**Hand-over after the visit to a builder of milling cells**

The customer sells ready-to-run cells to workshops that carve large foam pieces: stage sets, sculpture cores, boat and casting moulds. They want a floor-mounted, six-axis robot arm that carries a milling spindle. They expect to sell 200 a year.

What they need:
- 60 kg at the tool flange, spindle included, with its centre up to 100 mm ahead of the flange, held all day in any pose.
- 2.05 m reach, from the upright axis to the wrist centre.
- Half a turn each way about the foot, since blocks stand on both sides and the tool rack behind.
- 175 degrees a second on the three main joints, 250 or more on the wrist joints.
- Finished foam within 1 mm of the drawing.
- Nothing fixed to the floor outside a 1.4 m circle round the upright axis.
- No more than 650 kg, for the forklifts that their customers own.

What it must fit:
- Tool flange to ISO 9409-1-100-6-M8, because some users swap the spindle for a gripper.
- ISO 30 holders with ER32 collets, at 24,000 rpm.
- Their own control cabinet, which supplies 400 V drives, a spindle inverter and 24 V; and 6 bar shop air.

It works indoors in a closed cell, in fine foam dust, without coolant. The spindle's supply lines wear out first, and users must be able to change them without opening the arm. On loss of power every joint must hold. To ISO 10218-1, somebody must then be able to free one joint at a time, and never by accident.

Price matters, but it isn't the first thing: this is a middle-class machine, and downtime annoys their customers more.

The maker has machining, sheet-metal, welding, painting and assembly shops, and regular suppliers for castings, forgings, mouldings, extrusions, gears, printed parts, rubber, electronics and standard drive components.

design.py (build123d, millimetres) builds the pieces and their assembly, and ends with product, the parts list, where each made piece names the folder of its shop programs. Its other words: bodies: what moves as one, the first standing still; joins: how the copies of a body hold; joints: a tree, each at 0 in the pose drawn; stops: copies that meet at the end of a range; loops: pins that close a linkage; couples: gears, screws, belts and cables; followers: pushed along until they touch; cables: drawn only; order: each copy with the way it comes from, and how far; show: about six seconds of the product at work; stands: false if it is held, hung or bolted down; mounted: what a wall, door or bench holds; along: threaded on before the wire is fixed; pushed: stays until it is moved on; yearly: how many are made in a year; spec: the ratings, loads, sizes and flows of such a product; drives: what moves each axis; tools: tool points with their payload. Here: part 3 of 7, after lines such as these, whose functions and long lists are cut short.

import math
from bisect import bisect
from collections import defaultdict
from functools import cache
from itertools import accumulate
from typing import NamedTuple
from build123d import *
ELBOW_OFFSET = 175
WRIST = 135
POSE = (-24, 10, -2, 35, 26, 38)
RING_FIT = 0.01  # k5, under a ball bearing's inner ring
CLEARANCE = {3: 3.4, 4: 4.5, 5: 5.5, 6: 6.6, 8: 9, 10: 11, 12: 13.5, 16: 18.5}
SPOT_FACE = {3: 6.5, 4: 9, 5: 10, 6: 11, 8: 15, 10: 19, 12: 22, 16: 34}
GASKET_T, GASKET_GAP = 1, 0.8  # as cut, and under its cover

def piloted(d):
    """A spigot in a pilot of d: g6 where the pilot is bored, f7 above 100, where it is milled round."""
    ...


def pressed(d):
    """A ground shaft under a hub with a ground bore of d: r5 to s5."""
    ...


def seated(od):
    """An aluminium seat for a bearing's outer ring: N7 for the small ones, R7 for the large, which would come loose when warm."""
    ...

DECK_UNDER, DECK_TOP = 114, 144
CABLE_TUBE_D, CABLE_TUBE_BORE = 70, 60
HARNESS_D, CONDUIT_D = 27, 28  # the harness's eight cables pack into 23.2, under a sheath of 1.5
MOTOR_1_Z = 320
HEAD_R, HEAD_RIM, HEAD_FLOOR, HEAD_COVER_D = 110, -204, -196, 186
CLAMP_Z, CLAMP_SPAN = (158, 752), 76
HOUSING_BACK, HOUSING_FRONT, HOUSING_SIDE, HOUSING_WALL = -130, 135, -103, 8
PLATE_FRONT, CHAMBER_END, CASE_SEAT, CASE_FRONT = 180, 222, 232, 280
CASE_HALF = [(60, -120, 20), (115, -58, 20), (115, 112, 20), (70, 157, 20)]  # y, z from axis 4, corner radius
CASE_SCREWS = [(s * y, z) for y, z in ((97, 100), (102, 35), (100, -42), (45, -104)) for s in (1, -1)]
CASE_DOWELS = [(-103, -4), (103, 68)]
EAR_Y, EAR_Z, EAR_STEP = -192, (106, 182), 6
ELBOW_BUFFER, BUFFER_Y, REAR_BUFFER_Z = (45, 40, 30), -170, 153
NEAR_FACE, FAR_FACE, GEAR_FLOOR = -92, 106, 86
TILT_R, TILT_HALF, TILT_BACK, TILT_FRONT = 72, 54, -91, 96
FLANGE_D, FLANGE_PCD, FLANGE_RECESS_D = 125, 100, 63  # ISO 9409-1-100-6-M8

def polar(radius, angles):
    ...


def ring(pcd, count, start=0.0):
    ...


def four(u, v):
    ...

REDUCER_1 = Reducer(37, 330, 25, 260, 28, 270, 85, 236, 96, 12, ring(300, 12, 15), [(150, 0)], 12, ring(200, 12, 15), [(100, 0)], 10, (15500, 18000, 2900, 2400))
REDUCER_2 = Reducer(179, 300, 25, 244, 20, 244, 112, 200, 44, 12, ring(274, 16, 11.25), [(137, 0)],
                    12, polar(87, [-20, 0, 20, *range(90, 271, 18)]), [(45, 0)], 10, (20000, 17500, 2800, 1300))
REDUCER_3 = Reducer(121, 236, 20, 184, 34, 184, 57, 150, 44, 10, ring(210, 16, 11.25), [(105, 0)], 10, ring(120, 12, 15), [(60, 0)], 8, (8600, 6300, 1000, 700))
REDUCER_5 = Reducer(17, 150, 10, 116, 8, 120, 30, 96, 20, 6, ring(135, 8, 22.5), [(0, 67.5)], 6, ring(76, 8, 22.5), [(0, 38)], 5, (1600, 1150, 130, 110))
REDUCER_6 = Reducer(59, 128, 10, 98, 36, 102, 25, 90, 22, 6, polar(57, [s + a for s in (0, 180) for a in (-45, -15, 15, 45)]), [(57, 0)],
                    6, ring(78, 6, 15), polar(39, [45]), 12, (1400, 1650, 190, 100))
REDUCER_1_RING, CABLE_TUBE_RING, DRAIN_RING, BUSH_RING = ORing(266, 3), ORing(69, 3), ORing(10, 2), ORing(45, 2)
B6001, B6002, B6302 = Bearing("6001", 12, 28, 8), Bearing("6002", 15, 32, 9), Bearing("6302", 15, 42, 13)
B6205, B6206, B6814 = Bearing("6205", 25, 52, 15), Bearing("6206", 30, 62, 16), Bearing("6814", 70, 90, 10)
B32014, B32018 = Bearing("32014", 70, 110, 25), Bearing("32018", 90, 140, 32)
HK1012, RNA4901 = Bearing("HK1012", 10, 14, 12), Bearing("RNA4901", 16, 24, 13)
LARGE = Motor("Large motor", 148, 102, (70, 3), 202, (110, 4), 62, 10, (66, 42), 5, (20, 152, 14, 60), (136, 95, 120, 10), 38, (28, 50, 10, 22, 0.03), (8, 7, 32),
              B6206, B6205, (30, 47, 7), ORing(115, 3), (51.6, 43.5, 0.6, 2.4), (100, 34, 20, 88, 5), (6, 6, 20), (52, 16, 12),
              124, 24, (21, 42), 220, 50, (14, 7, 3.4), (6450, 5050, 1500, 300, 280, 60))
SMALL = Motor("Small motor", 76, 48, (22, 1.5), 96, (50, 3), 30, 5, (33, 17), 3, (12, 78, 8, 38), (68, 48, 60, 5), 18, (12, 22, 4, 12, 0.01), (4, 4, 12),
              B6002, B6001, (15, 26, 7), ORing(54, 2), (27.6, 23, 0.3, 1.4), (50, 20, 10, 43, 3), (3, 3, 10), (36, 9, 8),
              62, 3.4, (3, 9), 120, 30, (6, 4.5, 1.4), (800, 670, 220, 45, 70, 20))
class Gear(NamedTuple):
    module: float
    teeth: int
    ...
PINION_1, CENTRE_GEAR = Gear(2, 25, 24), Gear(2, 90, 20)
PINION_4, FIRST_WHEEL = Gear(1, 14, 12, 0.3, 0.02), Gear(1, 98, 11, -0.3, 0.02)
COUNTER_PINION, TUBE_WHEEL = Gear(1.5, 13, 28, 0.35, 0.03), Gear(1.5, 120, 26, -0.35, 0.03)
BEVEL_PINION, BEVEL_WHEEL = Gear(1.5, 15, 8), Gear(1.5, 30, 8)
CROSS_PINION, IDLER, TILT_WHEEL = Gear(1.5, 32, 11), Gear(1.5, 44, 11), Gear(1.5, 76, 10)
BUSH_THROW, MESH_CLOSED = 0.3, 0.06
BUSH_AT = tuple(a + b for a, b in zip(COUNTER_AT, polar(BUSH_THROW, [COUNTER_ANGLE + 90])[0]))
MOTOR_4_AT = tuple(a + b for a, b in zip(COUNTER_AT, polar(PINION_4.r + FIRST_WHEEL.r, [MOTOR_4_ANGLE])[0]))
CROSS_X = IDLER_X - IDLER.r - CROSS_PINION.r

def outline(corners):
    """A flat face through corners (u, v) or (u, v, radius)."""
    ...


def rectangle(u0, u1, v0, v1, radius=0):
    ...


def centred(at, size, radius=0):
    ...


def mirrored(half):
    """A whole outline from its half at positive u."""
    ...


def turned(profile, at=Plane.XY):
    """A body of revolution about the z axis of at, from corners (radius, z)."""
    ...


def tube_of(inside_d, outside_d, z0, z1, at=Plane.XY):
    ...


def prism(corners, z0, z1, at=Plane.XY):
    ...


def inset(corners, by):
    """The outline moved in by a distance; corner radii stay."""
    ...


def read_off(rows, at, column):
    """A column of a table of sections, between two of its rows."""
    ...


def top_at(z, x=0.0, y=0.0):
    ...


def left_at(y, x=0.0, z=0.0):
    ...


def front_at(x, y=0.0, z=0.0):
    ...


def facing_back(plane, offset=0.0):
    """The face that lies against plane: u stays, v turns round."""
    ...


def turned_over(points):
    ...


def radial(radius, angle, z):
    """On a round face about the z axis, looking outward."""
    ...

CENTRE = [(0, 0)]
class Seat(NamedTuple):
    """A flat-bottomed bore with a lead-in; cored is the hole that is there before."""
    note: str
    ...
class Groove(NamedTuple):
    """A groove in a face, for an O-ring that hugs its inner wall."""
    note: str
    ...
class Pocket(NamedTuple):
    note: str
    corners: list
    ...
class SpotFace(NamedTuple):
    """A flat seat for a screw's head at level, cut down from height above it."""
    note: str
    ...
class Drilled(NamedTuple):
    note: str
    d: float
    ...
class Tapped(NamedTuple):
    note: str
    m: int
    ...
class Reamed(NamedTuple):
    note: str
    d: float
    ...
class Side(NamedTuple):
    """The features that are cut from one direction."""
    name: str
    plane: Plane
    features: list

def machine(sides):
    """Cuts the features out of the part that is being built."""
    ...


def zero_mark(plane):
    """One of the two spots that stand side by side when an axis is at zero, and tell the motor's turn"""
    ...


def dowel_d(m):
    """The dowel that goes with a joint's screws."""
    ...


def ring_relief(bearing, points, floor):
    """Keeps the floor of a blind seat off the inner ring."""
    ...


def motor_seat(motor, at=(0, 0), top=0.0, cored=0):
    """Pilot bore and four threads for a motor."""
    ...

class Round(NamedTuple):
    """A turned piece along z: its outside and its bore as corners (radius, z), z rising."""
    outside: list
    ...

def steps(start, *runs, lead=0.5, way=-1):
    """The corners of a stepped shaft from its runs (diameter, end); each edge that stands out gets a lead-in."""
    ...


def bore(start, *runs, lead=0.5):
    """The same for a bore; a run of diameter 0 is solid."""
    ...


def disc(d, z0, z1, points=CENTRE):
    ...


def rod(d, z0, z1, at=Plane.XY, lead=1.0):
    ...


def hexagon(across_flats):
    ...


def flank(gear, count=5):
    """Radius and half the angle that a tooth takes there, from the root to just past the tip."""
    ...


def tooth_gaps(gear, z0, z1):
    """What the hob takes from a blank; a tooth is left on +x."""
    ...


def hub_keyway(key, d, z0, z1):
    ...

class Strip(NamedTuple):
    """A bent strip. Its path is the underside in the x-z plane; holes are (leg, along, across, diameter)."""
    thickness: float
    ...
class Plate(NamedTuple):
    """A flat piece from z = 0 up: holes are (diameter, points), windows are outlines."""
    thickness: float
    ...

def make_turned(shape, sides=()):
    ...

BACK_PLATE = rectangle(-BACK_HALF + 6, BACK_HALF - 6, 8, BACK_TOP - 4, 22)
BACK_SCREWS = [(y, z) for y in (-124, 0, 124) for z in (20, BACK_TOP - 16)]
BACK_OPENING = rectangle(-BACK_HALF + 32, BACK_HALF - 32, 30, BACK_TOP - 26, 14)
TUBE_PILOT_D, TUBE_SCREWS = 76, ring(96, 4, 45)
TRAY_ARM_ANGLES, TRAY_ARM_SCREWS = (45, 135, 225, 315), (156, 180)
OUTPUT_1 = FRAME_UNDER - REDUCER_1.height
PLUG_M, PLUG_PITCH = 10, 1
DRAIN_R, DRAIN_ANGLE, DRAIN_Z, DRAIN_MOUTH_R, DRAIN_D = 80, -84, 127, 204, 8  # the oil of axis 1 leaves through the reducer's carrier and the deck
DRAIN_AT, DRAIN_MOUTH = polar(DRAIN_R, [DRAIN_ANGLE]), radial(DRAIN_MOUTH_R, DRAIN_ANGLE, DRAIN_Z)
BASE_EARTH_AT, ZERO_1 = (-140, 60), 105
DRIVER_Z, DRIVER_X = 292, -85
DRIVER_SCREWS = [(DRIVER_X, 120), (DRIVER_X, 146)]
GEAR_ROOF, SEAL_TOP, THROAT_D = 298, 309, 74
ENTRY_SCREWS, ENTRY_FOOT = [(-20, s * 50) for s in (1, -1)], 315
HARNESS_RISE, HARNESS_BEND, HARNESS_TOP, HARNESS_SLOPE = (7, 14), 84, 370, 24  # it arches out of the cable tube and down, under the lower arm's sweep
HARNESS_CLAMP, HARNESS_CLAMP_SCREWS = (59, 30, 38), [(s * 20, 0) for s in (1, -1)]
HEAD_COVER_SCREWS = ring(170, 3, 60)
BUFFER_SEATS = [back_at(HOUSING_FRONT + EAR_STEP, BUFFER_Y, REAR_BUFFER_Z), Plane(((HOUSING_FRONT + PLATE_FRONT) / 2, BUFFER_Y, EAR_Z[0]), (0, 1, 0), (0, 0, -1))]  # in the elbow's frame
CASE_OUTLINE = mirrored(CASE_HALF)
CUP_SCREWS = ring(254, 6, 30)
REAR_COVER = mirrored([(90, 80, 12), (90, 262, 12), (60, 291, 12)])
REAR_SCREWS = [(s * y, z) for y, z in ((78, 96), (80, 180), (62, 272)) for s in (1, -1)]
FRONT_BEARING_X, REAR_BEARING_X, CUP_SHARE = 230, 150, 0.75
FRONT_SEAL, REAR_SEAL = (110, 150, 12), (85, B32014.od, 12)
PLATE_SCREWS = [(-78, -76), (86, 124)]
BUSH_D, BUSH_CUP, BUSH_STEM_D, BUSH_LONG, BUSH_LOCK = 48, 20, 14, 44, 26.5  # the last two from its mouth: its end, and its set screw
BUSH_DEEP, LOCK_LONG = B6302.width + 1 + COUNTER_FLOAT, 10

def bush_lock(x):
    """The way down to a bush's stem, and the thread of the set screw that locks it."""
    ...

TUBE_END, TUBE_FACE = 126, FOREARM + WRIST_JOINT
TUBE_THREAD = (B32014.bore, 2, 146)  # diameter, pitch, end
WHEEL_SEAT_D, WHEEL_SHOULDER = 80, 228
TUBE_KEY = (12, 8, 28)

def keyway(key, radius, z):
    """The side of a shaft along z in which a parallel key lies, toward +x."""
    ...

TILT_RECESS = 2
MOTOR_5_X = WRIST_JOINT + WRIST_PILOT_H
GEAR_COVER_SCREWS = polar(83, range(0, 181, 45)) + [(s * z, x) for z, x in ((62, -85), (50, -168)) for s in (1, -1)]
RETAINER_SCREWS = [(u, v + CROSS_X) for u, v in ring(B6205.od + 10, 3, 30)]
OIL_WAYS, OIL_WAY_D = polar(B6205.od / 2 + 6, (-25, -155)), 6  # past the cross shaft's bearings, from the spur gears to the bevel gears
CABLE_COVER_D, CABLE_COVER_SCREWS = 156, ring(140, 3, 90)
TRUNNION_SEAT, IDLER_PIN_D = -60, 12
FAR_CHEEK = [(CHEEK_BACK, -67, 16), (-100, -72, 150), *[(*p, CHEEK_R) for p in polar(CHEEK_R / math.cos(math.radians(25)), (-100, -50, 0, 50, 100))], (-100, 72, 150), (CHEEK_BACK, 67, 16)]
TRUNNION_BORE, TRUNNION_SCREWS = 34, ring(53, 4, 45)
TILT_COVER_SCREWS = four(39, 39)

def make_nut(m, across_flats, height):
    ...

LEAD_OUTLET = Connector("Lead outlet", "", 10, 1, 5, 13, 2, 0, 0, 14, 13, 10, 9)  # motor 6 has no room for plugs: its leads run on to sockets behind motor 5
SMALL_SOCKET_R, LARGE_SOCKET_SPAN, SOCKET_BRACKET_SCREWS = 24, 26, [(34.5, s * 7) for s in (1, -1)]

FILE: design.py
def make_lead_outlet():
    """An angled gland that turns on its thread."""
    c = LEAD_OUTLET
    with BuildPart() as outlet:
        revolve(Round(steps(-c.thread, (c.m, 0), (c.plug_d, c.plug_h))).section(), Axis.Z)
        add(rod(c.outlet_d, 0, c.reach, front_at(0, 0, c.outlet()[2])))
    return outlet.part


# On the back of motor 5: here both wrist motors are unplugged when the wrist is drawn off
RISER_X, RISER_SCREWS = SOCKET_BRACKET_SCREWS[0][0] - 14, (46, 64)
SOCKET_BRACKET = Strip(2, 2, 44, [(-19, 0), (0, 0), (0, 78), (47, 78)], [(0, 5, v, CLEARANCE[3]) for _, v in SOCKET_BRACKET_SCREWS] + [(1, z, 0, CLEARANCE[4]) for z in RISER_SCREWS]
                       + [(2, 34, s * 11, 10.2) for s in (1, -1)])
SOCKET_BRACKET_AT = Location(Plane((RISER_X, 0, SMALL.ends[3]), (-1, 0, 0), (0, 0, -1)))
# Four glands grip the wrist's cables at each end of their coils: on a bracket behind the forearm tube, and on one that is screwed to the socket bracket
COIL_WAYS, COIL_HOLE_D, COIL_SCREWS = four(10, 10), 12.2, [(70, s * 14) for s in (1, -1)]

TURNING_COIL_BRACKET = Strip(2, 2, 44, [(-2, 38), (-2, 154), (43, 154)], [(0, z - 38, 0, CLEARANCE[4]) for z in RISER_SCREWS] + [(1, RISER_X + 2 - u, v, COIL_HOLE_D) for u, v in COIL_WAYS])
FIXED_COIL_BRACKET = Strip(2, 2, 44, [(-80, 0), (-56, 0), (-56, 23), (22, 23)], [(0, 80 - u, v, CLEARANCE[5]) for u, v in COIL_SCREWS] + [(2, 56 - u, v, COIL_HOLE_D) for u, v in COIL_WAYS])


# ======================================================================== Reducers: case, carrier, two discs and input
# Their teeth and pins aren't drawn, and the discs, which swing on their cranks, ride with the carrier
CASE_SHORT = 6  # how far the output stands out of the case
FLANGE_SPIGOT = (50, 3)
HOLLOW_D = 74  # through reducer 1
THROUGH_HEAD = 6  # where the heads of reducer 5's through screws bear: they reach 11 into the tilt housing


def reducer_levels(reducer):
    """The back of the carrier, and the floor and the roof of the room for the discs."""
    back = reducer.wall - reducer.pilot_h + 0.5
    floor = back + max(round(0.16 * reducer.length), 11)
    return back, floor, floor + round(0.26 * reducer.length)


def ball_rows(reducer, play=0.0):
    back, floor, roof = reducer_levels(reducer)
    ball = round(0.028 * reducer.out_d, 1)
    return [Pos(0, 0, z) * Solid.make_torus(reducer.out_d / 2 + 0.1, ball + play) for z in ((back + floor) / 2, roof + ball + 1)]


def posts(reducer):
    """Diameter and places of the carrier's posts."""
    if reducer is REDUCER_5:
        return 12, reducer.out_screws
    return round(0.16 * (reducer.out_d - reducer.input_d)), ring((reducer.out_d + reducer.input_d) / 2, 8, 22.5)


def make_reducer_case(reducer):
    z0, end = -reducer.pilot_h, reducer.height - CASE_SHORT
    seam = [(reducer.body_d, 0.7 * end), (reducer.body_d - 3, 0.7 * end + 2)] * (reducer is REDUCER_2)
    outside = steps(z0, (piloted(reducer.pilot_d), 0), (reducer.flange_d, reducer.flange_t), *seam, (piloted(reducer.body_d), end), lead=1)
    with BuildPart() as case:
        revolve(Round(outside, bore(z0, (reducer.input_d + 0.1, z0 + reducer.wall), (reducer.out_d + 0.2, end), lead=0)).section(), Axis.Z)
        add(ball_rows(reducer))
        add(disc(CLEARANCE[reducer.case_m], 0, reducer.flange_t, reducer.case_screws) + disc(dowel_d(reducer.case_m) + 0.02, 0, reducer.flange_t, reducer.case_dowel), mode=Mode.SUBTRACT)
        if reducer is REDUCER_1:
            machine([Side("flange", facing_back(Plane.XY), [Groove("O-ring groove", REDUCER_1_RING)])])
        for marked, angle in ((REDUCER_1, -ZERO_1), (REDUCER_2, 90), (REDUCER_3, 0)):
            if reducer is marked:
                machine([zero_mark(radial(reducer.body_d / 2, angle, end - 5))])
        if reducer is REDUCER_5:  # access holes for the through screws
            add([Rot(0, 0, -POSE[4]) * hole for hole in disc(12, z0, 0, reducer.out_screws)], mode=Mode.SUBTRACT)
        if reducer is REDUCER_6:  # carries its motor; flats pass between the fork's cheeks
            add(disc(SMALL.pilot[0], z0, z0 + SMALL.pilot[1] + 1) + disc(SMALL.mount_m, z0, z0 + 2 * SMALL.mount_m, four(SMALL.mount, SMALL.mount)), mode=Mode.SUBTRACT)
            add(prism(rectangle(-100, 100, -TILT_HALF, TILT_HALF), z0, end), mode=Mode.INTERSECT)
            machine([zero_mark(radial(reducer.flange_d / 2, 0, reducer.flange_t / 2))])
    return case.part


def make_reducer_carrier(reducer):
    (back, floor, roof), top, m = reducer_levels(reducer), reducer.height, reducer.out_m
    with BuildPart() as carrier:
        revolve(Round(steps(back, (piloted(reducer.out_d), top), lead=0.6)).section(), Axis.Z)
        add([*disc(reducer.out_d, floor, roof), *ball_rows(reducer, 0.05)], mode=Mode.SUBTRACT)
        add(disc(posts(reducer)[0], floor, roof, posts(reducer)[1]))
        add(disc(reducer.input_d + 0.1, back, roof + 8), mode=Mode.SUBTRACT)
        add(disc(dowel_d(m) + 0.02, top - 2 * dowel_d(m), top, reducer.out_dowel), mode=Mode.SUBTRACT)
        if reducer is REDUCER_5:
            add(disc(CLEARANCE[m], back, top, reducer.out_screws) + disc(SPOT_FACE[m], back, THROUGH_HEAD, reducer.out_screws), mode=Mode.SUBTRACT)
        else:
            add(disc(m, top - 2 * m, top, reducer.out_screws), mode=Mode.SUBTRACT)
        if reducer is REDUCER_1:  # the bore has a lead-in of 15 degrees for the cable tube's O-ring
            add(turned([(0, back), (HOLLOW_D / 2, back), (HOLLOW_D / 2, top - 5), (HOLLOW_D / 2 + 1.3, top), (0, top)]), mode=Mode.SUBTRACT)
            add(disc(DRAIN_D, roof, top, turned_over(DRAIN_AT)), mode=Mode.SUBTRACT)
        if reducer is REDUCER_6:
            add(disc(FLANGE_SPIGOT[0], top - FLANGE_SPIGOT[1] - 1, top), mode=Mode.SUBTRACT)
    return carrier.part


def make_reducer_disc(reducer):
    (_, floor, roof), (post_d, places), throw = reducer_levels(reducer), posts(reducer), round(reducer.out_d / 200, 1)
    with BuildPart() as piece:
        with BuildSketch():
            with Locations((throw, 0)):
                Circle(reducer.out_d / 2 - throw - 0.2)
            Circle(reducer.input_d / 2 + 0.1, mode=Mode.SUBTRACT)
            with Locations(*places):
                Circle(post_d / 2 + 0.05, mode=Mode.SUBTRACT)
        extrude(amount=(roof - floor) / 2 - 0.55)
    return piece.part


def make_coupled_input(reducer, motor, motor_z):
    """An input that takes the motor's keyed shaft; motor_z is the motor's face."""
    z0, z1, shaft_end = motor_z + motor.pilot[1] + 2, reducer_levels(reducer)[2] + 7.9, motor_z + motor.shaft[1] + 1
    with BuildPart() as shaft:
        revolve(Round(steps(z0, (reducer.input_d, z1)), bore(z0, (motor.nose_d + 0.03, shaft_end), (0, z1))).section(), Axis.Z)
        add(hub_keyway(motor.key, motor.shaft[0], z0, shaft_end), mode=Mode.SUBTRACT)
    return shaft.part


def make_geared_input(reducer, seat_d, key, z0, z1, hole_d=0):
    """An input with a keyed seat for a gear from z0 to z1."""
    end = reducer_levels(reducer)[2] + 7.9
    with BuildPart() as shaft:
        revolve(Round(steps(z0, (pressed(seat_d), z1), (reducer.input_d, end)), bore(z0, (hole_d, end)) if hole_d else []).section(), Axis.Z)
        add(prism(rectangle(seat_d / 2 - 2, seat_d / 2 + 0.4 * key[1], 0.01 - key[0] / 2, key[0] / 2 - 0.01), z0 + 1, z1 - 1))
    return shaft.part


# ======================================================================== Spur gears and their shafts
class Wheel(NamedTuple):
    """A hobbed gear: its blank, where its teeth begin, and the key in its bore."""
    gear: Gear
    blank: Round
    teeth_at: float
    bore_d: float = 0
    key: tuple = ()


def wheel(gear, teeth_at, bore_d, key, before=(), after=()):
    """A disc with a hub (diameter, length) before or after its teeth."""
    z0, z1 = teeth_at - (before[1] if before else 0), teeth_at + gear.width + (after[1] if after else 0)
    runs = [(before[0], teeth_at)] if before else []
    runs += [(2 * gear.tip, teeth_at + gear.width)] + ([(after[0], z1)] if after else [])
    return Wheel(gear, Round(steps(z0, *runs), bore(z0, (bore_d, z1))), teeth_at, bore_d, key)


def make_gear(w, sides=()):
    (_, z0), (_, z1) = w.blank.outside[0], w.blank.outside[-1]
    with BuildPart() as gear:
        revolve(w.blank.section(), Axis.Z)
        if w.key:
            add(hub_keyway(w.key, w.bore_d, z0, z1), mode=Mode.SUBTRACT)
        machine(sides)
        add(tooth_gaps(w.gear, w.teeth_at, w.teeth_at + w.gear.width), mode=Mode.SUBTRACT, clean=False)
    return gear.part


# Axis 1: the pinion is drawn from its motor's face, the centre gear from the floor
CENTRE_GEAR_Z, CENTRE_SEAT_D, CENTRE_KEY = 272, 88, (12, 8, 18)
PINION_1_END = LARGE.shaft[1] + 0.5  # it stands proud of the shaft, so that the end screw clamps it against the shoulder
PINION_1_WHEEL = wheel(PINION_1, PINION_1_END - PINION_1.width, LARGE.shaft[0], LARGE.key, before=(44, PINION_1_END - PINION_1.width - LARGE.pilot[1] - 2))
PINION_WASHER = Plate(5, 38, [(CLEARANCE[LARGE.shaft[2]], CENTRE)])
CENTRE_WHEEL = wheel(CENTRE_GEAR, CENTRE_GEAR_Z, CENTRE_SEAT_D, CENTRE_KEY)
TUBE_LAND_D, TUBE_RING_Z = HOLLOW_D - 0.2, OUTPUT_1 + 13
TUBE_TOP = SEAL_TOP + 4
TUBE_LEAD_IN = [(CABLE_TUBE_D / 2, TUBE_TOP - 5.5), (CABLE_TUBE_D / 2 - 2, TUBE_TOP)]  # 20 degrees, for the seal's lip: DIN 3760
CABLE_TUBE = Round([*steps(DECK_UNDER - 6, (112, DECK_UNDER), (piloted(TUBE_PILOT_D), OUTPUT_1 - 2), (TUBE_LAND_D, OUTPUT_1 + 22), (CABLE_TUBE_D, TUBE_TOP), lead=1)[:-2], *TUBE_LEAD_IN],
                   bore(DECK_UNDER - 6, (CABLE_TUBE_BORE, TUBE_TOP), lead=1.5))
CABLE_TUBE_SIDES = [Side("flange", facing_back(top_at(DECK_UNDER - 6)), [Drilled("screws", CLEARANCE[6], TUBE_SCREWS, 6.5)])]
TUBE_GROOVE = (HOLLOW_D - 2 * CABLE_TUBE_RING.groove[1], *(TUBE_RING_Z + s * CABLE_TUBE_RING.groove[0] / 2 for s in (-1, 1)))  # diameter, from, to


def make_cable_tube():
    """Keeps the oil of axis 1 off the cables: an O-ring seals it in the reducer's carrier, a lip seal in the frame."""
    with BuildPart() as tube:
        revolve(CABLE_TUBE.section(), Axis.Z)
        add(tube_of(TUBE_GROOVE[0], HOLLOW_D, *TUBE_GROOVE[1:]), mode=Mode.SUBTRACT)
        machine(CABLE_TUBE_SIDES)
    return tube.part


ENTRY_TOP = MOTOR_1_Z + 12
ENTRY_WAYS = [(HARNESS_D, HARNESS_RISE), (LARGE.leads[0], (-16, -6)), (LARGE.leads[0], (-19, 10)), (LARGE.leads[1], (-14, -21)), (LARGE.leads[1], (-12, 22))]  # harness; power and resolver of motors 1 and 2


def make_cable_entry():
    """A split plate with a rubber insert, which shuts the frame's throat above the cable tube and grips the cables."""
    with BuildPart() as entry:
        add(rod(THROAT_D - 0.4, TUBE_TOP + 1, ENTRY_TOP))
        add(prism(rectangle(-27, -13, -57, 57, 6), MOTOR_1_Z + 1, ENTRY_TOP))
        add(disc(13, ENTRY_FOOT, ENTRY_TOP - 1, ENTRY_SCREWS))
        add([hole for d, at in [*ENTRY_WAYS[1:], *((CLEARANCE[5], at) for at in ENTRY_SCREWS)] for hole in disc(d, TUBE_TOP, ENTRY_TOP, [at])], mode=Mode.SUBTRACT)
        with Locations(front_at(HARNESS_RISE[0], HARNESS_RISE[1] - HARNESS_BEND, HARNESS_TOP - HARNESS_BEND)):  # the harness has begun its bend here
            Torus(HARNESS_BEND, HARNESS_D / 2, mode=Mode.SUBTRACT)
    return entry.part


# Axis 4, drawn along z from the elbow
MOTOR_4_X, FIRST_WHEEL_X, TUBE_WHEEL_X, COUNTER_BACK = 147, 182, 194, 155
COUNTER_SEAT_D, COUNTER_KEY, COUNTER_KEY_X = 16, (5, 5, 20), 180
COUNTER_HUB = COUNTER_BACK + B6302.width
PINION_4_HUB, PINION_4_NECK, PINION_4_TEETH = (22, MOTOR_4_X + 5, MOTOR_4_X + 24), 11.5, FIRST_WHEEL_X - 0.5
PINION_4_STUB, PINION_4_END = HK1012.bore - 0.01, CHAMBER_END + HK1012.width + 0.5  # its tip runs in a needle bearing
PINION_4_CONE = [*steps(PINION_4_HUB[1], (PINION_4_HUB[0], PINION_4_HUB[2] - 4))[:2], (PINION_4_HUB[0] / 2, PINION_4_HUB[2] - 4), (8.5, PINION_4_HUB[2])]  # clears the hob
PINION_4_WHEEL = Wheel(PINION_4, Round([*PINION_4_CONE, (PINION_4_NECK / 2, PINION_4_HUB[2]),
                                        *steps(PINION_4_HUB[2], (PINION_4_NECK, PINION_4_TEETH), (2 * PINION_4.tip, PINION_4_TEETH + PINION_4.width), (PINION_4_STUB, PINION_4_END))[2:]],
                                       bore(PINION_4_HUB[1], (SMALL.shaft[0], MOTOR_4_X + SMALL.shaft[1]), (0, PINION_4_END))),
                       PINION_4_TEETH, SMALL.shaft[0])
PINION_4_SCREW = Plane((PINION_4_HUB[0] / 2, 0, MOTOR_4_X + SMALL.keys[0][2]), (0, 0, 1), (1, 0, 0))
PINION_4_SIDES = [Side("hub", PINION_4_SCREW, [Tapped("set screw", 3, CENTRE, 6.5)])]
FIRST_WHEEL_BLANK = wheel(FIRST_WHEEL, FIRST_WHEEL_X, COUNTER_SEAT_D, COUNTER_KEY, before=(26, FIRST_WHEEL_X - COUNTER_HUB - 1))
TUBE_WHEEL_BLANK = wheel(TUBE_WHEEL, TUBE_WHEEL_X, WHEEL_SEAT_D, TUBE_KEY, after=(100, WHEEL_SHOULDER - TUBE_WHEEL_X - TUBE_WHEEL.width))
COUNTER_TEETH, COUNTER_FRONT = FIRST_WHEEL_X + FIRST_WHEEL.width, CHAMBER_END + 1
COUNTER_JOURNAL = RNA4901.bore - 0.01  # h5, hardened: it passes the tube wheel's teeth, and slides into a needle bearing
COUNTERSHAFT = Wheel(COUNTER_PINION, Round(steps(COUNTER_BACK, (B6302.bore + RING_FIT, COUNTER_HUB), (pressed(COUNTER_SEAT_D), COUNTER_TEETH),
                                                 (2 * COUNTER_PINION.tip, COUNTER_TEETH + COUNTER_PINION.width),
                                                 (COUNTER_JOURNAL, COUNTER_FRONT + RNA4901.width))), COUNTER_TEETH)
COUNTERSHAFT_SIDES = [keyway(COUNTER_KEY, pressed(COUNTER_SEAT_D) / 2, COUNTER_KEY_X)]
REAR_CUP_X, REAR_BUSH_X = REAR_BEARING_X + B32014.width, COUNTER_BACK + BUSH_DEEP
BUSH = Round(steps(0, (piloted(BUSH_D), BUSH_CUP), (BUSH_STEM_D, BUSH_LONG)))
BUSH_GROOVE = (BUSH_D - 2 * BUSH_RING.groove[1], BUSH_CUP - 1.5 - BUSH_RING.groove[0], BUSH_CUP - 1.5)  # diameter, from, to
BUSH_SIDES = [Side("mouth", facing_back(Plane.XY), [Seat("bearing H7", B6302.od, BUSH_DEEP, [(BUSH_THROW, 0)], lead=0.5), ring_relief(B6302, [(BUSH_THROW, 0)], -BUSH_DEEP)]),
              Side("stem", top_at(BUSH_LONG), [Drilled("pin spanner", 3, ring(7, 2), 5)])]
FRONT_BUSH_SEAT_D = RNA4901.od - 0.03  # P6; its floor ends the countershaft's float
FRONT_BUSH_SIDES = [Side("mouth", facing_back(Plane.XY), [Seat("needle bearing P6", FRONT_BUSH_SEAT_D, BUSH_DEEP, [(BUSH_THROW, 0)], lead=0.5)]), BUSH_SIDES[1]]


def make_bush_blank():
    with BuildPart() as blank:
        revolve(BUSH.section(), Axis.Z)
        add(tube_of(BUSH_GROOVE[0], BUSH_D, *BUSH_GROOVE[1:]), mode=Mode.SUBTRACT)
    return blank.part


def make_eccentric_bush():
    """Turned by the holes in its stem, which also show its throw."""
    with BuildPart() as bush:
        add(make_bush_blank())
        machine(BUSH_SIDES)
    return bush.part


def make_front_eccentric_bush():
    with BuildPart() as bush:
        add(make_bush_blank())
        machine(FRONT_BUSH_SIDES)
    return bush.part


EAR_BOTTOM, EAR_TOP = [z - ELBOW_OFFSET for z in EAR_Z]
EAR_ROOT = read_off([(z, y) for y, z, _ in CASE_HALF[:2]], EAR_BOTTOM, 1)
PLATE_OUTLINE = [*CASE_OUTLINE[:-2], (CASE_OUTLINE[-2][0], EAR_TOP, 12), (EAR_Y, EAR_TOP, 3), (EAR_Y, EAR_BOTTOM, 3), (-EAR_ROOT, EAR_BOTTOM, 12), CASE_OUTLINE[-1]]
ELBOW_IN_PLATE = Location(front_at(0, 0, ELBOW_OFFSET)).inverse()
PLATE_SIDES = [
    Side("back", facing_back(top_at(HOUSING_FRONT)), [
        Pocket("buffer's seat", rectangle(EAR_Y - 12, BUFFER_Y + 28, -EAR_TOP - 12, ELBOW_OFFSET - REAR_BUFFER_Z + 29, 8), EAR_STEP),
        Seat("taper bearing and seal R7", seated(B32014.od), REAR_CUP_X - HOUSING_FRONT, lead=1),
        Seat("tube way", B32014.od - 12, PLATE_FRONT - REAR_CUP_X + 0.5, top=HOUSING_FRONT - REAR_CUP_X, lead=0, fit=False),
        Pocket("motor recess", rectangle(MOTOR_4_AT[0] - 40, MOTOR_4_AT[0] + 40, -MOTOR_4_AT[1] - 40, -MOTOR_4_AT[1] + 40, 8), MOTOR_4_X - HOUSING_FRONT),
        *motor_seat(SMALL, turned_over([MOTOR_4_AT])[0], HOUSING_FRONT - MOTOR_4_X),
        Seat("pinion way", 26, PLATE_FRONT - MOTOR_4_X - 4.5, turned_over([MOTOR_4_AT]), HOUSING_FRONT - MOTOR_4_X - 5, lead=0, fit=False),
        Drilled("bush's stem", BUSH_STEM_D + 0.5, turned_over([BUSH_AT]), REAR_BUSH_X - BUSH_CUP - HOUSING_FRONT + 1),
        Drilled("gear case screws", CLEARANCE[10], turned_over(CASE_SCREWS), PLATE_FRONT - HOUSING_FRONT + 0.5),
        SpotFace("plate screw heads", SPOT_FACE[6], turned_over(PLATE_SCREWS), -7, 7),
        Drilled("plate screws", CLEARANCE[6], turned_over(PLATE_SCREWS), PLATE_FRONT - HOUSING_FRONT - 6.5, -7),
        Tapped("coil bracket", 5, COIL_SCREWS, 13),
        Reamed("dowels", 8, turned_over(CASE_DOWELS), PLATE_FRONT - HOUSING_FRONT + 1)]),
    Side("front", top_at(PLATE_FRONT), [
        Seat("eccentric bush H7", BUSH_D, PLATE_FRONT - REAR_BUSH_X + BUSH_CUP, [BUSH_AT], lead=1)]),
    bush_lock(REAR_BUSH_X - BUSH_LOCK),
    *[Side("buffers", Plane(ELBOW_IN_PLATE * Location(seat)), [Tapped("buffer", 8, CENTRE, 19)]) for seat in BUFFER_SEATS]]


def make_bearing_plate():
    with BuildPart() as plate:
        extrude(top_at(HOUSING_FRONT) * outline(PLATE_OUTLINE), PLATE_FRONT - HOUSING_FRONT)
        machine(PLATE_SIDES)
    return plate.part


# The nut preloads the taper bearings and is the rear seal's track; its set screw locks it, and sealant closes its thread
TUBE_NUT = Round(steps(TUBE_END, (REAR_SEAL[0], REAR_BEARING_X), lead=1), bore(TUBE_END, (TUBE_THREAD[0], TUBE_THREAD[2]), (TUBE_THREAD[0] + 1, REAR_BEARING_X), lead=0))
NUT_SCREW = Plane((REAR_SEAL[0] / 2, 0, TUBE_END + 4.5), (0, 0, 1), (1, 0, 0))
TUBE_NUT_SIDES = [Side("back", facing_back(top_at(TUBE_END)), [Drilled("pin spanner", 4, ring(77.5, 4, 45), 5)]),
                  Side("rim", NUT_SCREW, [Tapped("set screw", 4, CENTRE, 10)])]

# Axis 5, drawn along z from the fork's middle toward the gear side
GEARS_5_Y, CROSS_BEARING_Y, BEVEL_BACK = 93, GEAR_FLOOR - 2 * B6205.width, 30
BEVEL_SEAT_D, BEVEL_KEY, CROSS_SEAT_D, CROSS_KEY, TILT_SEAT_D, TILT_KEY = 15, (5, 5, 16), 20, (6, 6, 14), 15, (5, 5, 10)
CROSS_END = GEARS_5_Y + CROSS_PINION.width
CROSS_SHAFT = Round(steps(9, (pressed(BEVEL_SEAT_D), BEVEL_BACK), (30, CROSS_BEARING_Y), (B6205.bore + RING_FIT, GEAR_FLOOR - 0.5), (pressed(CROSS_SEAT_D), CROSS_END)))
CROSS_KEYS = [(BEVEL_KEY, pressed(BEVEL_SEAT_D) / 2, 19.5), (CROSS_KEY, pressed(CROSS_SEAT_D) / 2, 95)]
CROSS_SHAFT_SIDES = [keyway(*key) for key in CROSS_KEYS]
CROSS_WHEEL = wheel(CROSS_PINION, GEARS_5_Y, CROSS_SEAT_D, CROSS_KEY, before=(32, GEARS_5_Y - GEAR_FLOOR))
TILT_WHEEL_BLANK = wheel(TILT_WHEEL, GEARS_5_Y + 0.5, TILT_SEAT_D, TILT_KEY, before=(30, 2.5))
IDLER_BEARING_Y = GEARS_5_Y + 1
IDLER_WHEEL = Wheel(IDLER, Round(steps(GEARS_5_Y, (2 * IDLER.tip, CROSS_END)), bore(GEARS_5_Y, (B6001.od - 0.02, IDLER_BEARING_Y + B6001.width), (B6001.od - 4, CROSS_END))), GEARS_5_Y, B6001.od - 0.02)
IDLER_PIN_SEAT = IDLER_PIN_D + 0.04  # u6, in a reamed hole in aluminium
IDLER_PIN = Round(steps(GEAR_FLOOR - 16, (IDLER_PIN_SEAT, GEAR_FLOOR), (16, IDLER_BEARING_Y), (B6001.bore + RING_FIT, IDLER_BEARING_Y + B6001.width)))
RETAINER = Plate(2, 74, [(B6205.od - 7, CENTRE), (CLEARANCE[4], [(u, v - CROSS_X) for u, v in RETAINER_SCREWS]), (OIL_WAY_D - 1, OIL_WAYS)])
TRUNNION_HEAD = -TRUNNION_SEAT + B6814.width
TRUNNION = Round(steps(TILT_HALF - TILT_RECESS, (piloted(B6814.bore), -TRUNNION_SEAT - 1), (B6814.bore + RING_FIT, TRUNNION_HEAD), (76, TRUNNION_HEAD + 3)),
                 bore(TILT_HALF - TILT_RECESS, (TRUNNION_BORE, TRUNNION_HEAD + 3), lead=2))
TRUNNION_SIDES = [Side("head", top_at(TRUNNION_HEAD + 3), [Drilled("screws", CLEARANCE[5], TRUNNION_SCREWS, TRUNNION_HEAD + 3.5 - TILT_HALF + TILT_RECESS)])]


def make_bevel_gear(gear, mate, hub_d, back, bore_d, bore_end, key):
    """One of a bought pair of straight bevel gears; the cones' apex is the origin."""
    cone, length = math.atan2(gear.r, mate.r), math.hypot(gear.r, mate.r)
    virtual, inner = Gear(gear.module, gear.teeth / math.cos(cone), gear.width), 1 - gear.width / length
    heel, out = Vector(gear.r, 0, -mate.r), Vector(math.cos(cone), 0, math.sin(cone))
    side = [(r * math.cos(a) - virtual.r, r * math.sin(a) - gear.thinned / 2) for r, a in flank(virtual)]
    side = [(-1.6 * gear.module, side[0][1]), *side[1:-1], (gear.module, side[-1][1] + 0.05)]
    section = [heel + out * h + Vector(0, s * t) for s, run in ((1, side), (-1, side[::-1])) for h, t in run]
    tooth = Solid.make_loft([Wire.make_polygon([p * size for p in section]) for size in (0.998, inner + 0.002)], ruled=True)
    root, rim = heel - out * 1.25 * gear.module, heel - out * 2 * gear.module
    shoulder = [(hub_d / 2 - 2, rim.Z - 1), (hub_d / 2, rim.Z - 3)] if hub_d / 2 > rim.X else [(hub_d / 2, rim.Z - 1)]  # a wide hub is chamfered to clear the mate's teeth
    with BuildPart() as piece:
        add(turned([(0, root.Z * inner), (root.X * inner, root.Z * inner), (root.X, root.Z), (rim.X, rim.Z), *shoulder, (hub_d / 2, -back), (0, -back)]))
        with PolarLocations(0, gear.teeth):
            add(tooth)
        add([*disc(bore_d, -back, -bore_end), hub_keyway(key, bore_d, -back, -bore_end - 1.5 * (bore_end > 0))], mode=Mode.SUBTRACT)
    return piece.part


BEVEL_HUB_D, BEVEL_SCREW_HEAD = 25, 20  # 4.6 of wall stand over the keyway


def make_bevel_pinion():
    """The floor of its bore is screwed against the end of the motor's shaft."""
    motor_face = CROSS_X - MOTOR_5_X
    with BuildPart() as pinion:
        add(make_bevel_gear(BEVEL_PINION, BEVEL_WHEEL, BEVEL_HUB_D, motor_face - 5, SMALL.shaft[0], motor_face - SMALL.shaft[1], SMALL.key))
        add(disc(CLEARANCE[SMALL.shaft[2]], -motor_face, 0) + disc(7.5, -BEVEL_SCREW_HEAD, 0), mode=Mode.SUBTRACT)
    return pinion.part


# ======================================================================== Covers and flange
GEAR_COVER_T, GEAR_COVER_BEVEL, CABLE_COVER_T = 8, 1.5, 7
GEAR_COVER_PLUG = (-30, CROSS_X + 25)
GEAR_COVER_OUTLINE = [(z, x, r) for x, z, r in FAR_CHEEK]
GEAR_COVER_SIDES = [Side("outside", top_at(GEAR_COVER_T), [
    SpotFace("screw heads", SPOT_FACE[5], GEAR_COVER_SCREWS, -3, 3),
    Drilled("screws", CLEARANCE[5], GEAR_COVER_SCREWS, GEAR_COVER_T - 2.5, -3),
    Tapped("oil plug", PLUG_M, [GEAR_COVER_PLUG], GEAR_COVER_T + 2, fine=PLUG_PITCH)])]


def make_gear_cover():
    with BuildPart() as cover:
        extrude(outline(GEAR_COVER_OUTLINE), GEAR_COVER_T)
        chamfer(cover.faces().sort_by(Axis.Z)[-1].edges(), GEAR_COVER_BEVEL)
        machine(GEAR_COVER_SIDES)
    return cover.part


CABLE_COVER = Round([(63.5, -3), (piloted(128) / 2, -2.5), (piloted(128) / 2, 0), (CABLE_COVER_D / 2, 0), (CABLE_COVER_D / 2, 2), (CABLE_COVER_D / 2 - 2, 4),
                     (64, 4), (58, CABLE_COVER_T)], [(60, -3), (55, 2), (0, 2), (0, CABLE_COVER_T)])
CABLE_COVER_SIDES = [Side("outside", top_at(4), [Drilled("screws", CLEARANCE[4], CABLE_COVER_SCREWS, 4.5), Drilled("centre spot", CLEARANCE[4], CENTRE, 1, CABLE_COVER_T - 4)])]
HEAD_HOLDER_AT, HEAD_SIGHT_AT = (-32, -2), (24, 37)
HEAD_COVER = Plate(3, HEAD_COVER_D, [(CLEARANCE[5], HEAD_COVER_SCREWS), (CLEARANCE[6], [HEAD_HOLDER_AT]), (16, [HEAD_SIGHT_AT])])
HOUSING_COVER = Plate(3, REAR_COVER, [(CLEARANCE[5], REAR_SCREWS)])
TILT_COVER = Plate(2, rectangle(-53, 53, -46, 46, 12), [(CLEARANCE[4], TILT_COVER_SCREWS)])

CUP_R, CUP_T, CUP_DEPTH, CUP_FLANGE_R, CUP_CORNER = 118, 2, 114, 134, 14
CUP_INSIDE = [(0, CUP_T), (CUP_R - CUP_T, CUP_T, CUP_CORNER), (CUP_R - CUP_T, CUP_DEPTH, 2 * CUP_T), (CUP_FLANGE_R, CUP_DEPTH)]


def make_motor_cup():
    """Drawn as it is spun, floor down."""
    outside = [(CUP_FLANGE_R, CUP_DEPTH - CUP_T), (CUP_R, CUP_DEPTH - CUP_T, CUP_T), (CUP_R, 0, CUP_CORNER + CUP_T), (0, 0)]
    with BuildPart() as cup:
        revolve(Plane.XZ * outline(CUP_INSIDE + outside), Axis.Z)
        add(disc(CLEARANCE[5], CUP_DEPTH - CUP_T, CUP_DEPTH, CUP_SCREWS), mode=Mode.SUBTRACT)
    return cup.part


# Gaskets
GEAR_COVER_GASKET = Plate(GASKET_T, GEAR_COVER_OUTLINE, [(CLEARANCE[5], GEAR_COVER_SCREWS)], [mirrored([(29, CROSS_X - 38, 37), (99, 76, 75)])])
CABLE_COVER_GASKET = Plate(GASKET_T, CABLE_COVER_D, [(CLEARANCE[4], CABLE_COVER_SCREWS), (129, CENTRE)])
HOUSING_COVER_GASKET = HOUSING_COVER._replace(thickness=GASKET_T, windows=[inset(REAR_COVER, 20)])
TILT_COVER_GASKET = TILT_COVER._replace(thickness=GASKET_T, windows=[mirrored([(28, -40.5, 8), (49, -20, 8), (49, 20, 8), (28, 40.5, 8)])])
MOTOR_CUP_GASKET = Plate(GASKET_T, 2 * CUP_FLANGE_R, [(CLEARANCE[5], CUP_SCREWS), (242, CENTRE)])

FLANGE_T = WRIST - TILT_FRONT - REDUCER_6.height
FLANGE_SCREWS, FLANGE_DOWEL, FLANGE_RECESS = ring(FLANGE_PCD, 6, 30), [(FLANGE_PCD / 2, 0)], 6

TOOL_FLANGE = Round(steps(-FLANGE_T - FLANGE_SPIGOT[1], (piloted(FLANGE_SPIGOT[0]), -FLANGE_T), (FLANGE_D, 0), lead=0.8),
                    bore(-FLANGE_T - FLANGE_SPIGOT[1], (0, -FLANGE_RECESS), (FLANGE_RECESS_D, 0)))
TOOL_FLANGE_SIDES = [
    zero_mark(radial(FLANGE_D / 2, 0, 4 - FLANGE_T)),
    Side("tool face", Plane.XY, [
        SpotFace("screw heads", SPOT_FACE[6], REDUCER_6.out_screws, -7, 7),
        Drilled("output screws", CLEARANCE[6], REDUCER_6.out_screws, FLANGE_T - 6.5, -7),
        Reamed("output dowel", 5, REDUCER_6.out_dowel, FLANGE_T + 1),
        Tapped("tool screws", 8, FLANGE_SCREWS, FLANGE_T + 2.5),
        Reamed("tool dowel", 8, FLANGE_DOWEL, 10)])]


# ======================================================================== Connector plate and board. On the plate u = -y and v = z
CONNECTOR_T = 3
POWER_AT, POWER_CUT, POWER_FIX = (-88, 97), (35, 86), (16, 51.5)
SIGNAL_AT, RELEASE_AT, EARTH_AT = (-36, 56), (-36, 104), (-40, 146)
BUTTONS = [(-4 + 21 * k, 146) for k in range(6)]
BOARD_AT, BOARD_SIZE, BOARD_T, BOARD_GAP = (52, 82), (116, 84), 1.6, 12
BOARD_PLUGS = ((-42, 0), (-12, 34))  # resolvers; supply and serial link
BOARD_HOLES = four(BOARD_SIZE[0] / 2 - 4, BOARD_SIZE[1] / 2 - 4)
POWER_SCREWS = [(POWER_AT[0] + u, POWER_AT[1] + v) for u, v in four(*POWER_FIX)]
STANDOFFS = [(BOARD_AT[0] + u, BOARD_AT[1] + v) for u, v in BOARD_HOLES]
STANDOFF_D = 4.2
GUARD_T, GUARD_WELL_D, GUARD_HEAD = 11, 18, 4.5  # the buttons' tips lie 6 down in their wells
GUARD_OUTLINE = rectangle(BUTTONS[0][0] - 13, BUTTONS[-1][0] + 13, BUTTONS[0][1] - 22, BUTTONS[0][1] + 13, 6)
GUARD_SCREWS = [((BUTTONS[k][0] + BUTTONS[k + 1][0]) / 2, BUTTONS[k][1] - 15) for k in (0, 4)]
CONNECTOR_PLATE = Plate(CONNECTOR_T, BACK_PLATE, [(CLEARANCE[6], BACK_SCREWS), (CLEARANCE[4], POWER_SCREWS + GUARD_SCREWS), (12.2, [SIGNAL_AT, RELEASE_AT, *BUTTONS]),
                                                  (STANDOFF_D, STANDOFFS), (5, [EARTH_AT])], [centred(POWER_AT, POWER_CUT, 2)])
CONNECTOR_PLATE_GASKET = Plate(GASKET_T, BACK_PLATE, [(CLEARANCE[6], BACK_SCREWS)], [BACK_OPENING])
BOARD = Plate(BOARD_T, centred(CENTRE[0], BOARD_SIZE, 3), [(3.2, BOARD_HOLES)])


def make_button_guard():
    """Only a fingertip that is meant to reaches a brake release button: ISO 10218-1."""
    with BuildPart() as guard:
        extrude(outline(GUARD_OUTLINE), GUARD_T)
        chamfer(guard.faces().sort_by(Axis.Z)[-1].edges(), 1)
        machine([Side("face", top_at(GUARD_T), [Seat("wells", GUARD_WELL_D, GUARD_T, BUTTONS), SpotFace("screw heads", 8, GUARD_SCREWS, -GUARD_HEAD, GUARD_HEAD),
                                                Drilled("screws", CLEARANCE[4], GUARD_SCREWS, GUARD_T)])])
    return guard.part


def make_power_socket():
    """Heavy-duty rectangular housing, size 16 B, with its insert and locking pegs."""
    with BuildPart() as socket:
        add(prism(centred(CENTRE[0], (43, 113), 4), 0, 4))
        add(prism(centred(CENTRE[0], (43, 93), 5), 4, 29))
        add(prism(centred(CENTRE[0], (34, 84), 2), 18, 29), mode=Mode.SUBTRACT)
        add(prism(centred(CENTRE[0], (34, 84), 2), -16, 0))
        add([rod(6, -26, 26, front_at(0, v, 20)) for v in (-28, 28)])
        add(disc(CLEARANCE[4], 0, 4, four(*POWER_FIX)), mode=Mode.SUBTRACT)
    return socket.part


class Bulkhead(NamedTuple):
    """A fitting that a lock nut holds in a wall. Its shoulder is on z = 0 and its thread points to -z."""
    m: float
    pitch: float
    thread: float
    flats: float
    body_d: float
    height: float
    way_d: float
    nut_h: float
    key: float | None = None  # a socket's contacts lie in a recess, with a key at this angle
    shell: float = 0  # length of the closed back shell that grips its cable


# No plug fits another inlet than its own: the spindle's 380 V is M23, the tool's 24 V is M16, and the base's two 24 V sockets are M12 in two codings
ROUND_SOCKET = Bulkhead(20, 1.5, 12, 25, 23, 22, 0, 5, 0, 32)
TOOL_SOCKET = Bulkhead(16, 1.5, 12, 20, 16, 18, 0, 4, 0, 24)
SIGNAL_SOCKET = Bulkhead(12, 1, 12, 15, 12, 14, 0, 4, 45)
RELEASE_SOCKET = SIGNAL_SOCKET._replace(key=180)
SOCKET_NUT = Bulkhead(10, 1, 0, 13, 0, 0, 0, 2.5)
CONDUIT_GLAND = Bulkhead(32, 1.5, 12, 40, 39, 30, 26, 6)
AIR_UNION = Bulkhead(12, 1, 12, 15, 13, 14, 0, 4)
COIL_GLAND = Bulkhead(12, 1, 8, 15, 14, 22, 6, 4)
PUSH_BUTTON = Bulkhead(12, 1, 18, 15, 15, 5, 0, 4)


def make_bulkhead(fitting):
    with BuildPart() as piece:
        revolve(Round(steps(-fitting.thread, (fitting.m, 0), (fitting.flats - 0.5, fitting.nut_h), (fitting.body_d, fitting.height), lead=1)).section(), Axis.Z)
        extrude(outline(hexagon(fitting.flats)), fitting.nut_h)
        if fitting.way_d:
            add(disc(fitting.way_d, -fitting.thread, fitting.height), mode=Mode.SUBTRACT)
        if fitting.key is not None:
            r, floor = fitting.body_d / 2 - 2, fitting.height - 8
            add(disc(2 * r, floor, fitting.height), mode=Mode.SUBTRACT)
            add(Rot(0, 0, fitting.key) * prism(rectangle(r - 1.5, r + 0.5, -0.8, 0.8), floor, fitting.height - 1))
        if fitting.shell:
            add(rod(fitting.m - 2, -fitting.thread - fitting.shell, 0))
    return piece.part


def make_lock_nut(fitting):
    return make_nut(fitting.m, fitting.flats, fitting.nut_h)


def make_air_elbow():
    with BuildPart() as elbow:
        add(make_bulkhead(AIR_UNION))
        add([rod(15, 8, 26), rod(14, 0, 22, front_at(0, 0, 18))])
    return elbow.part


def make_exhaust_silencer():
    """On a bulkhead elbow; its bowl hangs along +x."""
    with BuildPart() as silencer:
        add(make_bulkhead(AIR_UNION))
        add([rod(15, 8, 28), rod(12, 0, 14, front_at(0, 0, 19)), rod(28, 12, 66, front_at(0, 0, 19), 3)])
    return silencer.part


def make_push_button():
    with BuildPart() as button:
        revolve(Round(steps(-18, (PUSH_BUTTON.m, 0), (PUSH_BUTTON.body_d, 2), (9, PUSH_BUTTON.height))).section(), Axis.Z)
    return button.part


def make_standoff():
    return make_turned(Round(steps(0, (STANDOFF_D, BOARD_GAP), lead=0), bore(0, (3, BOARD_GAP), lead=0)))


def make_stud():
    return make_turned(Round([(2.5, 0), (2.5, 11.4), (1.9, 12)]))


# ======================================================================== Cable tray and chain
TRAY_Z, TRAY_T, DRUM_R, DRUM_TOP, TRAY_R, TRAY_TOP, TRAY_WALL = 225, 3, 330, 285, 605, 300, 2
TRAY_ARM_START, TRAY_ARM_RISE, TRAY_ARM_T, GUIDE_R = 143, 262, 10, 310
TRAY_ARM = Strip(TRAY_ARM_T, 16, 60, [(TRAY_ARM_START, DECK_TOP), (TRAY_ARM_RISE, DECK_TOP), *[(r, TRAY_Z - TRAY_T - TRAY_ARM_T) for r in (TRAY_ARM_RISE, TRAY_R - 5)]],
                 [(0, r - TRAY_ARM_START, 0, CLEARANCE[8]) for r in TRAY_ARM_SCREWS] + [(2, GUIDE_R - TRAY_ARM_RISE, 0, CLEARANCE[8])])
# The drum turns with the frame, so that the chain's inner run lies still on it: it rides on four guides, and the chain driver takes it along by a lug
GUIDE_Z, DRUM_Z, GUIDE_TOP, GUIDE_D = TRAY_Z - TRAY_T, TRAY_Z + 3, TRAY_Z + 13, 2 * (DRUM_R - TRAY_WALL - GUIDE_R) - 1
DRUM_GUIDE = Round(steps(GUIDE_Z, (24, TRAY_Z + 0.5), (GUIDE_D + 7, DRUM_Z), (GUIDE_D, GUIDE_TOP)), bore(GUIDE_Z, (8.5, GUIDE_TOP), lead=0))
LUG_Z, LUG_HALF, LUG_PIN_R = DRUM_TOP - 10, 15, 310
LUG_EDGE = math.sqrt((DRUM_R - TRAY_WALL) ** 2 - LUG_HALF ** 2)
DRUM_LUG = Plate(3, [(LUG_PIN_R - 14, -LUG_HALF, 8), (LUG_EDGE, -LUG_HALF), (LUG_EDGE, LUG_HALF), (LUG_PIN_R - 14, LUG_HALF, 8)], [], [centred((LUG_PIN_R, 0), (14, 8.4), 4)])
WALL_START, WALL_SPAN, DRUM_SPAN = -120, 165, 359.9  # the wall stands where the chain's outer run can lie
CHAIN_WIDE, CHAIN_BAND, CHAIN_PITCH, END_BRACKET_T = 40, 4, 56, 8
CHAIN_TOP = DRIVER_Z - END_BRACKET_T - 0.2
CHAIN_IN, CHAIN_OUT = DRUM_R + 2 + CHAIN_WIDE / 2, TRAY_R - TRAY_WALL - 2 - CHAIN_WIDE / 2
CHAIN_FIXED, CHAIN_TURN, DRIVER_ANGLE = 48, -52, 120  # the last on the frame
CHAIN_MOVING = DRIVER_ANGLE + POSE[0] - 4
CHAIN_SCREWS = [p for r in (CHAIN_OUT - 10, CHAIN_OUT + 10) for p in polar(r, [CHAIN_FIXED + 2.5])]
DRIVER_PINS = [p for r in (CHAIN_IN - 9, CHAIN_IN + 9) for p in polar(r, [DRIVER_ANGLE])]
INLET_ANGLE, INLET_R = 111, 538
INLETS = [("Round socket", ROUND_SOCKET, -36), ("Tool socket", TOOL_SOCKET, 0), ("Air union", AIR_UNION, 32)]
INLET_BRACKET = Strip(3, 3, 110, [(-45, 0), (0, 0), (0, 58)], [(0, 14, v, CLEARANCE[6]) for v in (-30, 30)] + [(0, 14, -12, 5)] + [(1, 33, v, fitting.m + 0.4) for _, fitting, v in INLETS])
INLET = Rot(0, 0, INLET_ANGLE) * Pos(INLET_R, 0, TRAY_Z) * Rot(0, 0, 90)
INLET_SCREWS = [tuple((INLET * place).position)[:2] for place in INLET_BRACKET.places(0)[:2]]
INLET_EARTH, TRAY_EARTH = INLET * INLET_BRACKET.places(0)[2] * Pos(0, 0, -INLET_BRACKET.thickness), INLET * Pos(-31, 67, -TRAY_T)
TRAY_WINDOWS = [(415, 5, 80, 62), (505, 6, 58, 70)]  # radius, count, long, wide


def tray_floor_face():
    """A quarter of the floor, from one arm to the next."""
    first, gap = TRAY_ARM_ANGLES[0], 0.25
    with BuildSketch() as floor:
        Circle(TRAY_R + 5)
        Circle(DRUM_R - TRAY_WALL - 5, mode=Mode.SUBTRACT)
        add(Rot(0, 0, first) * outline(rectangle(gap, 700, gap, 700)), mode=Mode.INTERSECT)
        for r, count, long, wide in TRAY_WINDOWS:
            for angle in [first + 90 * (k + 0.5) / count for k in range(count)]:
                if r < 450 or abs(angle - INLET_ANGLE + 3) > 9:
                    add(Rot(0, 0, angle) * outline(centred((r, 0), (long, wide), 12)), mode=Mode.SUBTRACT)
        with Locations(*CHAIN_SCREWS, *INLET_SCREWS):
            Circle(CLEARANCE[6] / 2, mode=Mode.SUBTRACT)
        with Locations(tuple(TRAY_EARTH.position)[:2]):
            Circle(5 / 2, mode=Mode.SUBTRACT)
    return floor.face()


def make_tray_floor():
    with BuildPart() as floor:
        extrude(tray_floor_face(), TRAY_T, (0, 0, 1))
    return floor.part


def make_rolled(radius, height, span):
    with BuildPart() as wall:
        revolve(Plane.XZ * outline(rectangle(radius - TRAY_WALL, radius, 0, height)), Axis.Z, span)
    return wall.part


def chain_path(shift=0.0, before=0.0, after=0.0):
    """The chain's middle line from its fixed to its moving end, moved toward the inside of its loop by shift."""
    turn = (CHAIN_OUT - CHAIN_IN) / 2
    outer = polar(CHAIN_OUT - shift, (CHAIN_FIXED + before, 0, CHAIN_TURN))
    inner = polar(CHAIN_IN + shift, (CHAIN_TURN, 20, CHAIN_MOVING + after))
    apex = (Rot(0, 0, CHAIN_TURN) * Pos(CHAIN_IN + turn, shift - turn)).position
    return [Edge.make_three_point_arc(*outer), Edge.make_three_point_arc(outer[-1], apex, inner[0]), Edge.make_three_point_arc(*inner)]


def make_cable_chain():
    def band(before, after):
        one, other = [Wire(chain_path(s * CHAIN_WIDE / 2, before, after)) for s in (1, -1)]
        return Face(Wire([*one.edges(), *other.edges(), Edge.make_line(one @ 0, other @ 0), Edge.make_line(one @ 1, other @ 1)]))

    path = Wire(chain_path())
    links = round(path.length / CHAIN_PITCH)
    with BuildPart() as chain:
        extrude(Pos(0, 0, TRAY_Z) * band(4.5, 0), CHAIN_BAND, (0, 0, 1))
        extrude(Pos(0, 0, CHAIN_TOP) * band(0, 7), CHAIN_BAND, (0, 0, -1))
        stations = [Plane(path @ t, path % t, (0, 0, 1)) for t in [(k + 0.5) / links for k in range(links)]]
        add([prism(centred((0, s * (CHAIN_WIDE / 2 - 3)), (18, 4)), TRAY_Z + CHAIN_BAND, CHAIN_TOP - CHAIN_BAND, at) for at in stations for s in (1, -1)])
        add([prism(centred((CHAIN_PITCH / 2 - 2, 0), (1.5, 2 * CHAIN_WIDE)), CHAIN_TOP - 1.5, CHAIN_TOP, at) for at in stations[:-1]], mode=Mode.SUBTRACT)
        add(disc(CLEARANCE[6], TRAY_Z, TRAY_Z + CHAIN_BAND, CHAIN_SCREWS), mode=Mode.SUBTRACT)
    return chain.part


def make_chain_end():
    """The moving end bracket, on the last link."""
    with BuildPart() as bracket:
        add(Rot(0, 0, DRIVER_ANGLE) * prism(centred((CHAIN_IN, -14), (CHAIN_WIDE, 56), 6), DRIVER_Z - END_BRACKET_T, DRIVER_Z))
        add(disc(6, DRIVER_Z - END_BRACKET_T, DRIVER_Z, DRIVER_PINS), mode=Mode.SUBTRACT)
    return bracket.part


CHAIN_DRIVER = Plate(6, [(DRIVER_X - 18, 106, 6), (DRIVER_X + 18, 106, 6), (DRIVER_X + 18, 165, 20), (*polar(CHAIN_IN + 27, [DRIVER_ANGLE - 2.5])[0], 6),
                         (*polar(CHAIN_IN + 27, [DRIVER_ANGLE + 3])[0], 6), (DRIVER_X - 18, 150, 20)], [(CLEARANCE[8], DRIVER_SCREWS), (CLEARANCE[6], DRIVER_PINS),
                                                                                                 (CLEARANCE[8], polar(LUG_PIN_R, [DRIVER_ANGLE]))])

# ======================================================================== On the lower arm and the arm housing
CLAMP_HALF, CLAMP_RISE = 26, 34
CABLE_CLAMP = Strip(2, 2, 22, [(-CLAMP_SPAN / 2 - 9, 0), (-CLAMP_HALF + 2, 0), (-CLAMP_HALF + 2, CLAMP_RISE), (CLAMP_HALF - 2, CLAMP_RISE), (CLAMP_HALF - 2, 0), (CLAMP_SPAN / 2 + 9, 0)],
                    [(0, 9, 0, CLEARANCE[6]), (4, CLAMP_SPAN / 2 - CLAMP_HALF + 2, 0, CLEARANCE[6])])
# The bundle on the lower arm, across its run: x, and y toward the arm. Its cables press on one another, and liner and ties close round them
BUNDLE = {"harness": (6.5, 0), "power": (-13.5, -7), "signals": (-9.5, 9), "air": (-16, 3.3)}
BUNDLE_SECTION = [(20, -13.5, 13), (20, 13.5, 13), (-20, 13.5, 10.5), (-20, -13.5, 6.5)]
LINER_HALF, LINER_TOP, LINER_FOOT, LINER_SLIT = CLAMP_HALF - 2, -CLAMP_RISE / 2 - 1.5, CLAMP_RISE / 2 + 1.5, 0.5  # 2 higher than the room under the clamp
CLAMP_LINER = Plate(20, [(LINER_SLIT, LINER_FOOT), (LINER_HALF, LINER_FOOT, 1), (LINER_HALF, LINER_TOP, 4), (-LINER_HALF, LINER_TOP, 4), (-LINER_HALF, LINER_FOOT, 1), (-LINER_SLIT, LINER_FOOT),
                         (-LINER_SLIT, BUNDLE_SECTION[2][1]), *BUNDLE_SECTION[2:], *BUNDLE_SECTION[:2], (LINER_SLIT, BUNDLE_SECTION[1][1])], [])  # slit, to go round the cables
CLIP_D, CLIP_TAB, CLIP_AXIS = 23, 2, (24, 14.5)
CLIPPED = {"power": (0, 5), "signals": (-4.2, -5.5), "air": (4.6, -5)}  # in a clip: up, and outward


def make_cable_clip():
    """DIN 3016: its screw draws a steel band in a rubber sleeve shut; drawn as one body"""
    axis = left_at(0, *CLIP_AXIS)
    with BuildPart() as clip:
        add(prism([(-8, -7.5, 7), (CLIP_AXIS[0], -7.5), (CLIP_AXIS[0], 7.5), (-8, 7.5, 7)], 0, CLIP_TAB))
        add(rod(2 * CLIP_AXIS[1] - 0.4, -9, 9, axis))
        add([tube_of(0, CLIP_D, -9, 9, axis), *disc(CLEARANCE[6], 0, CLIP_TAB)], mode=Mode.SUBTRACT)
    return clip.part


def make_harness_clamp():
    """DIN 3015-1: two halves with a rubber insert and a cover plate; drawn as one body"""
    long, wide, high = HARNESS_CLAMP
    with BuildPart() as clamp:
        extrude(outline(centred(CENTRE[0], (long, wide), 8)), high)
        add([tube_of(0, HARNESS_D, -wide, wide, left_at(0, 0, high / 2)), *disc(CLEARANCE[6], 0, high, HARNESS_CLAMP_SCREWS)], mode=Mode.SUBTRACT)
    return clamp.part


DAMPER_FLOOR = 3
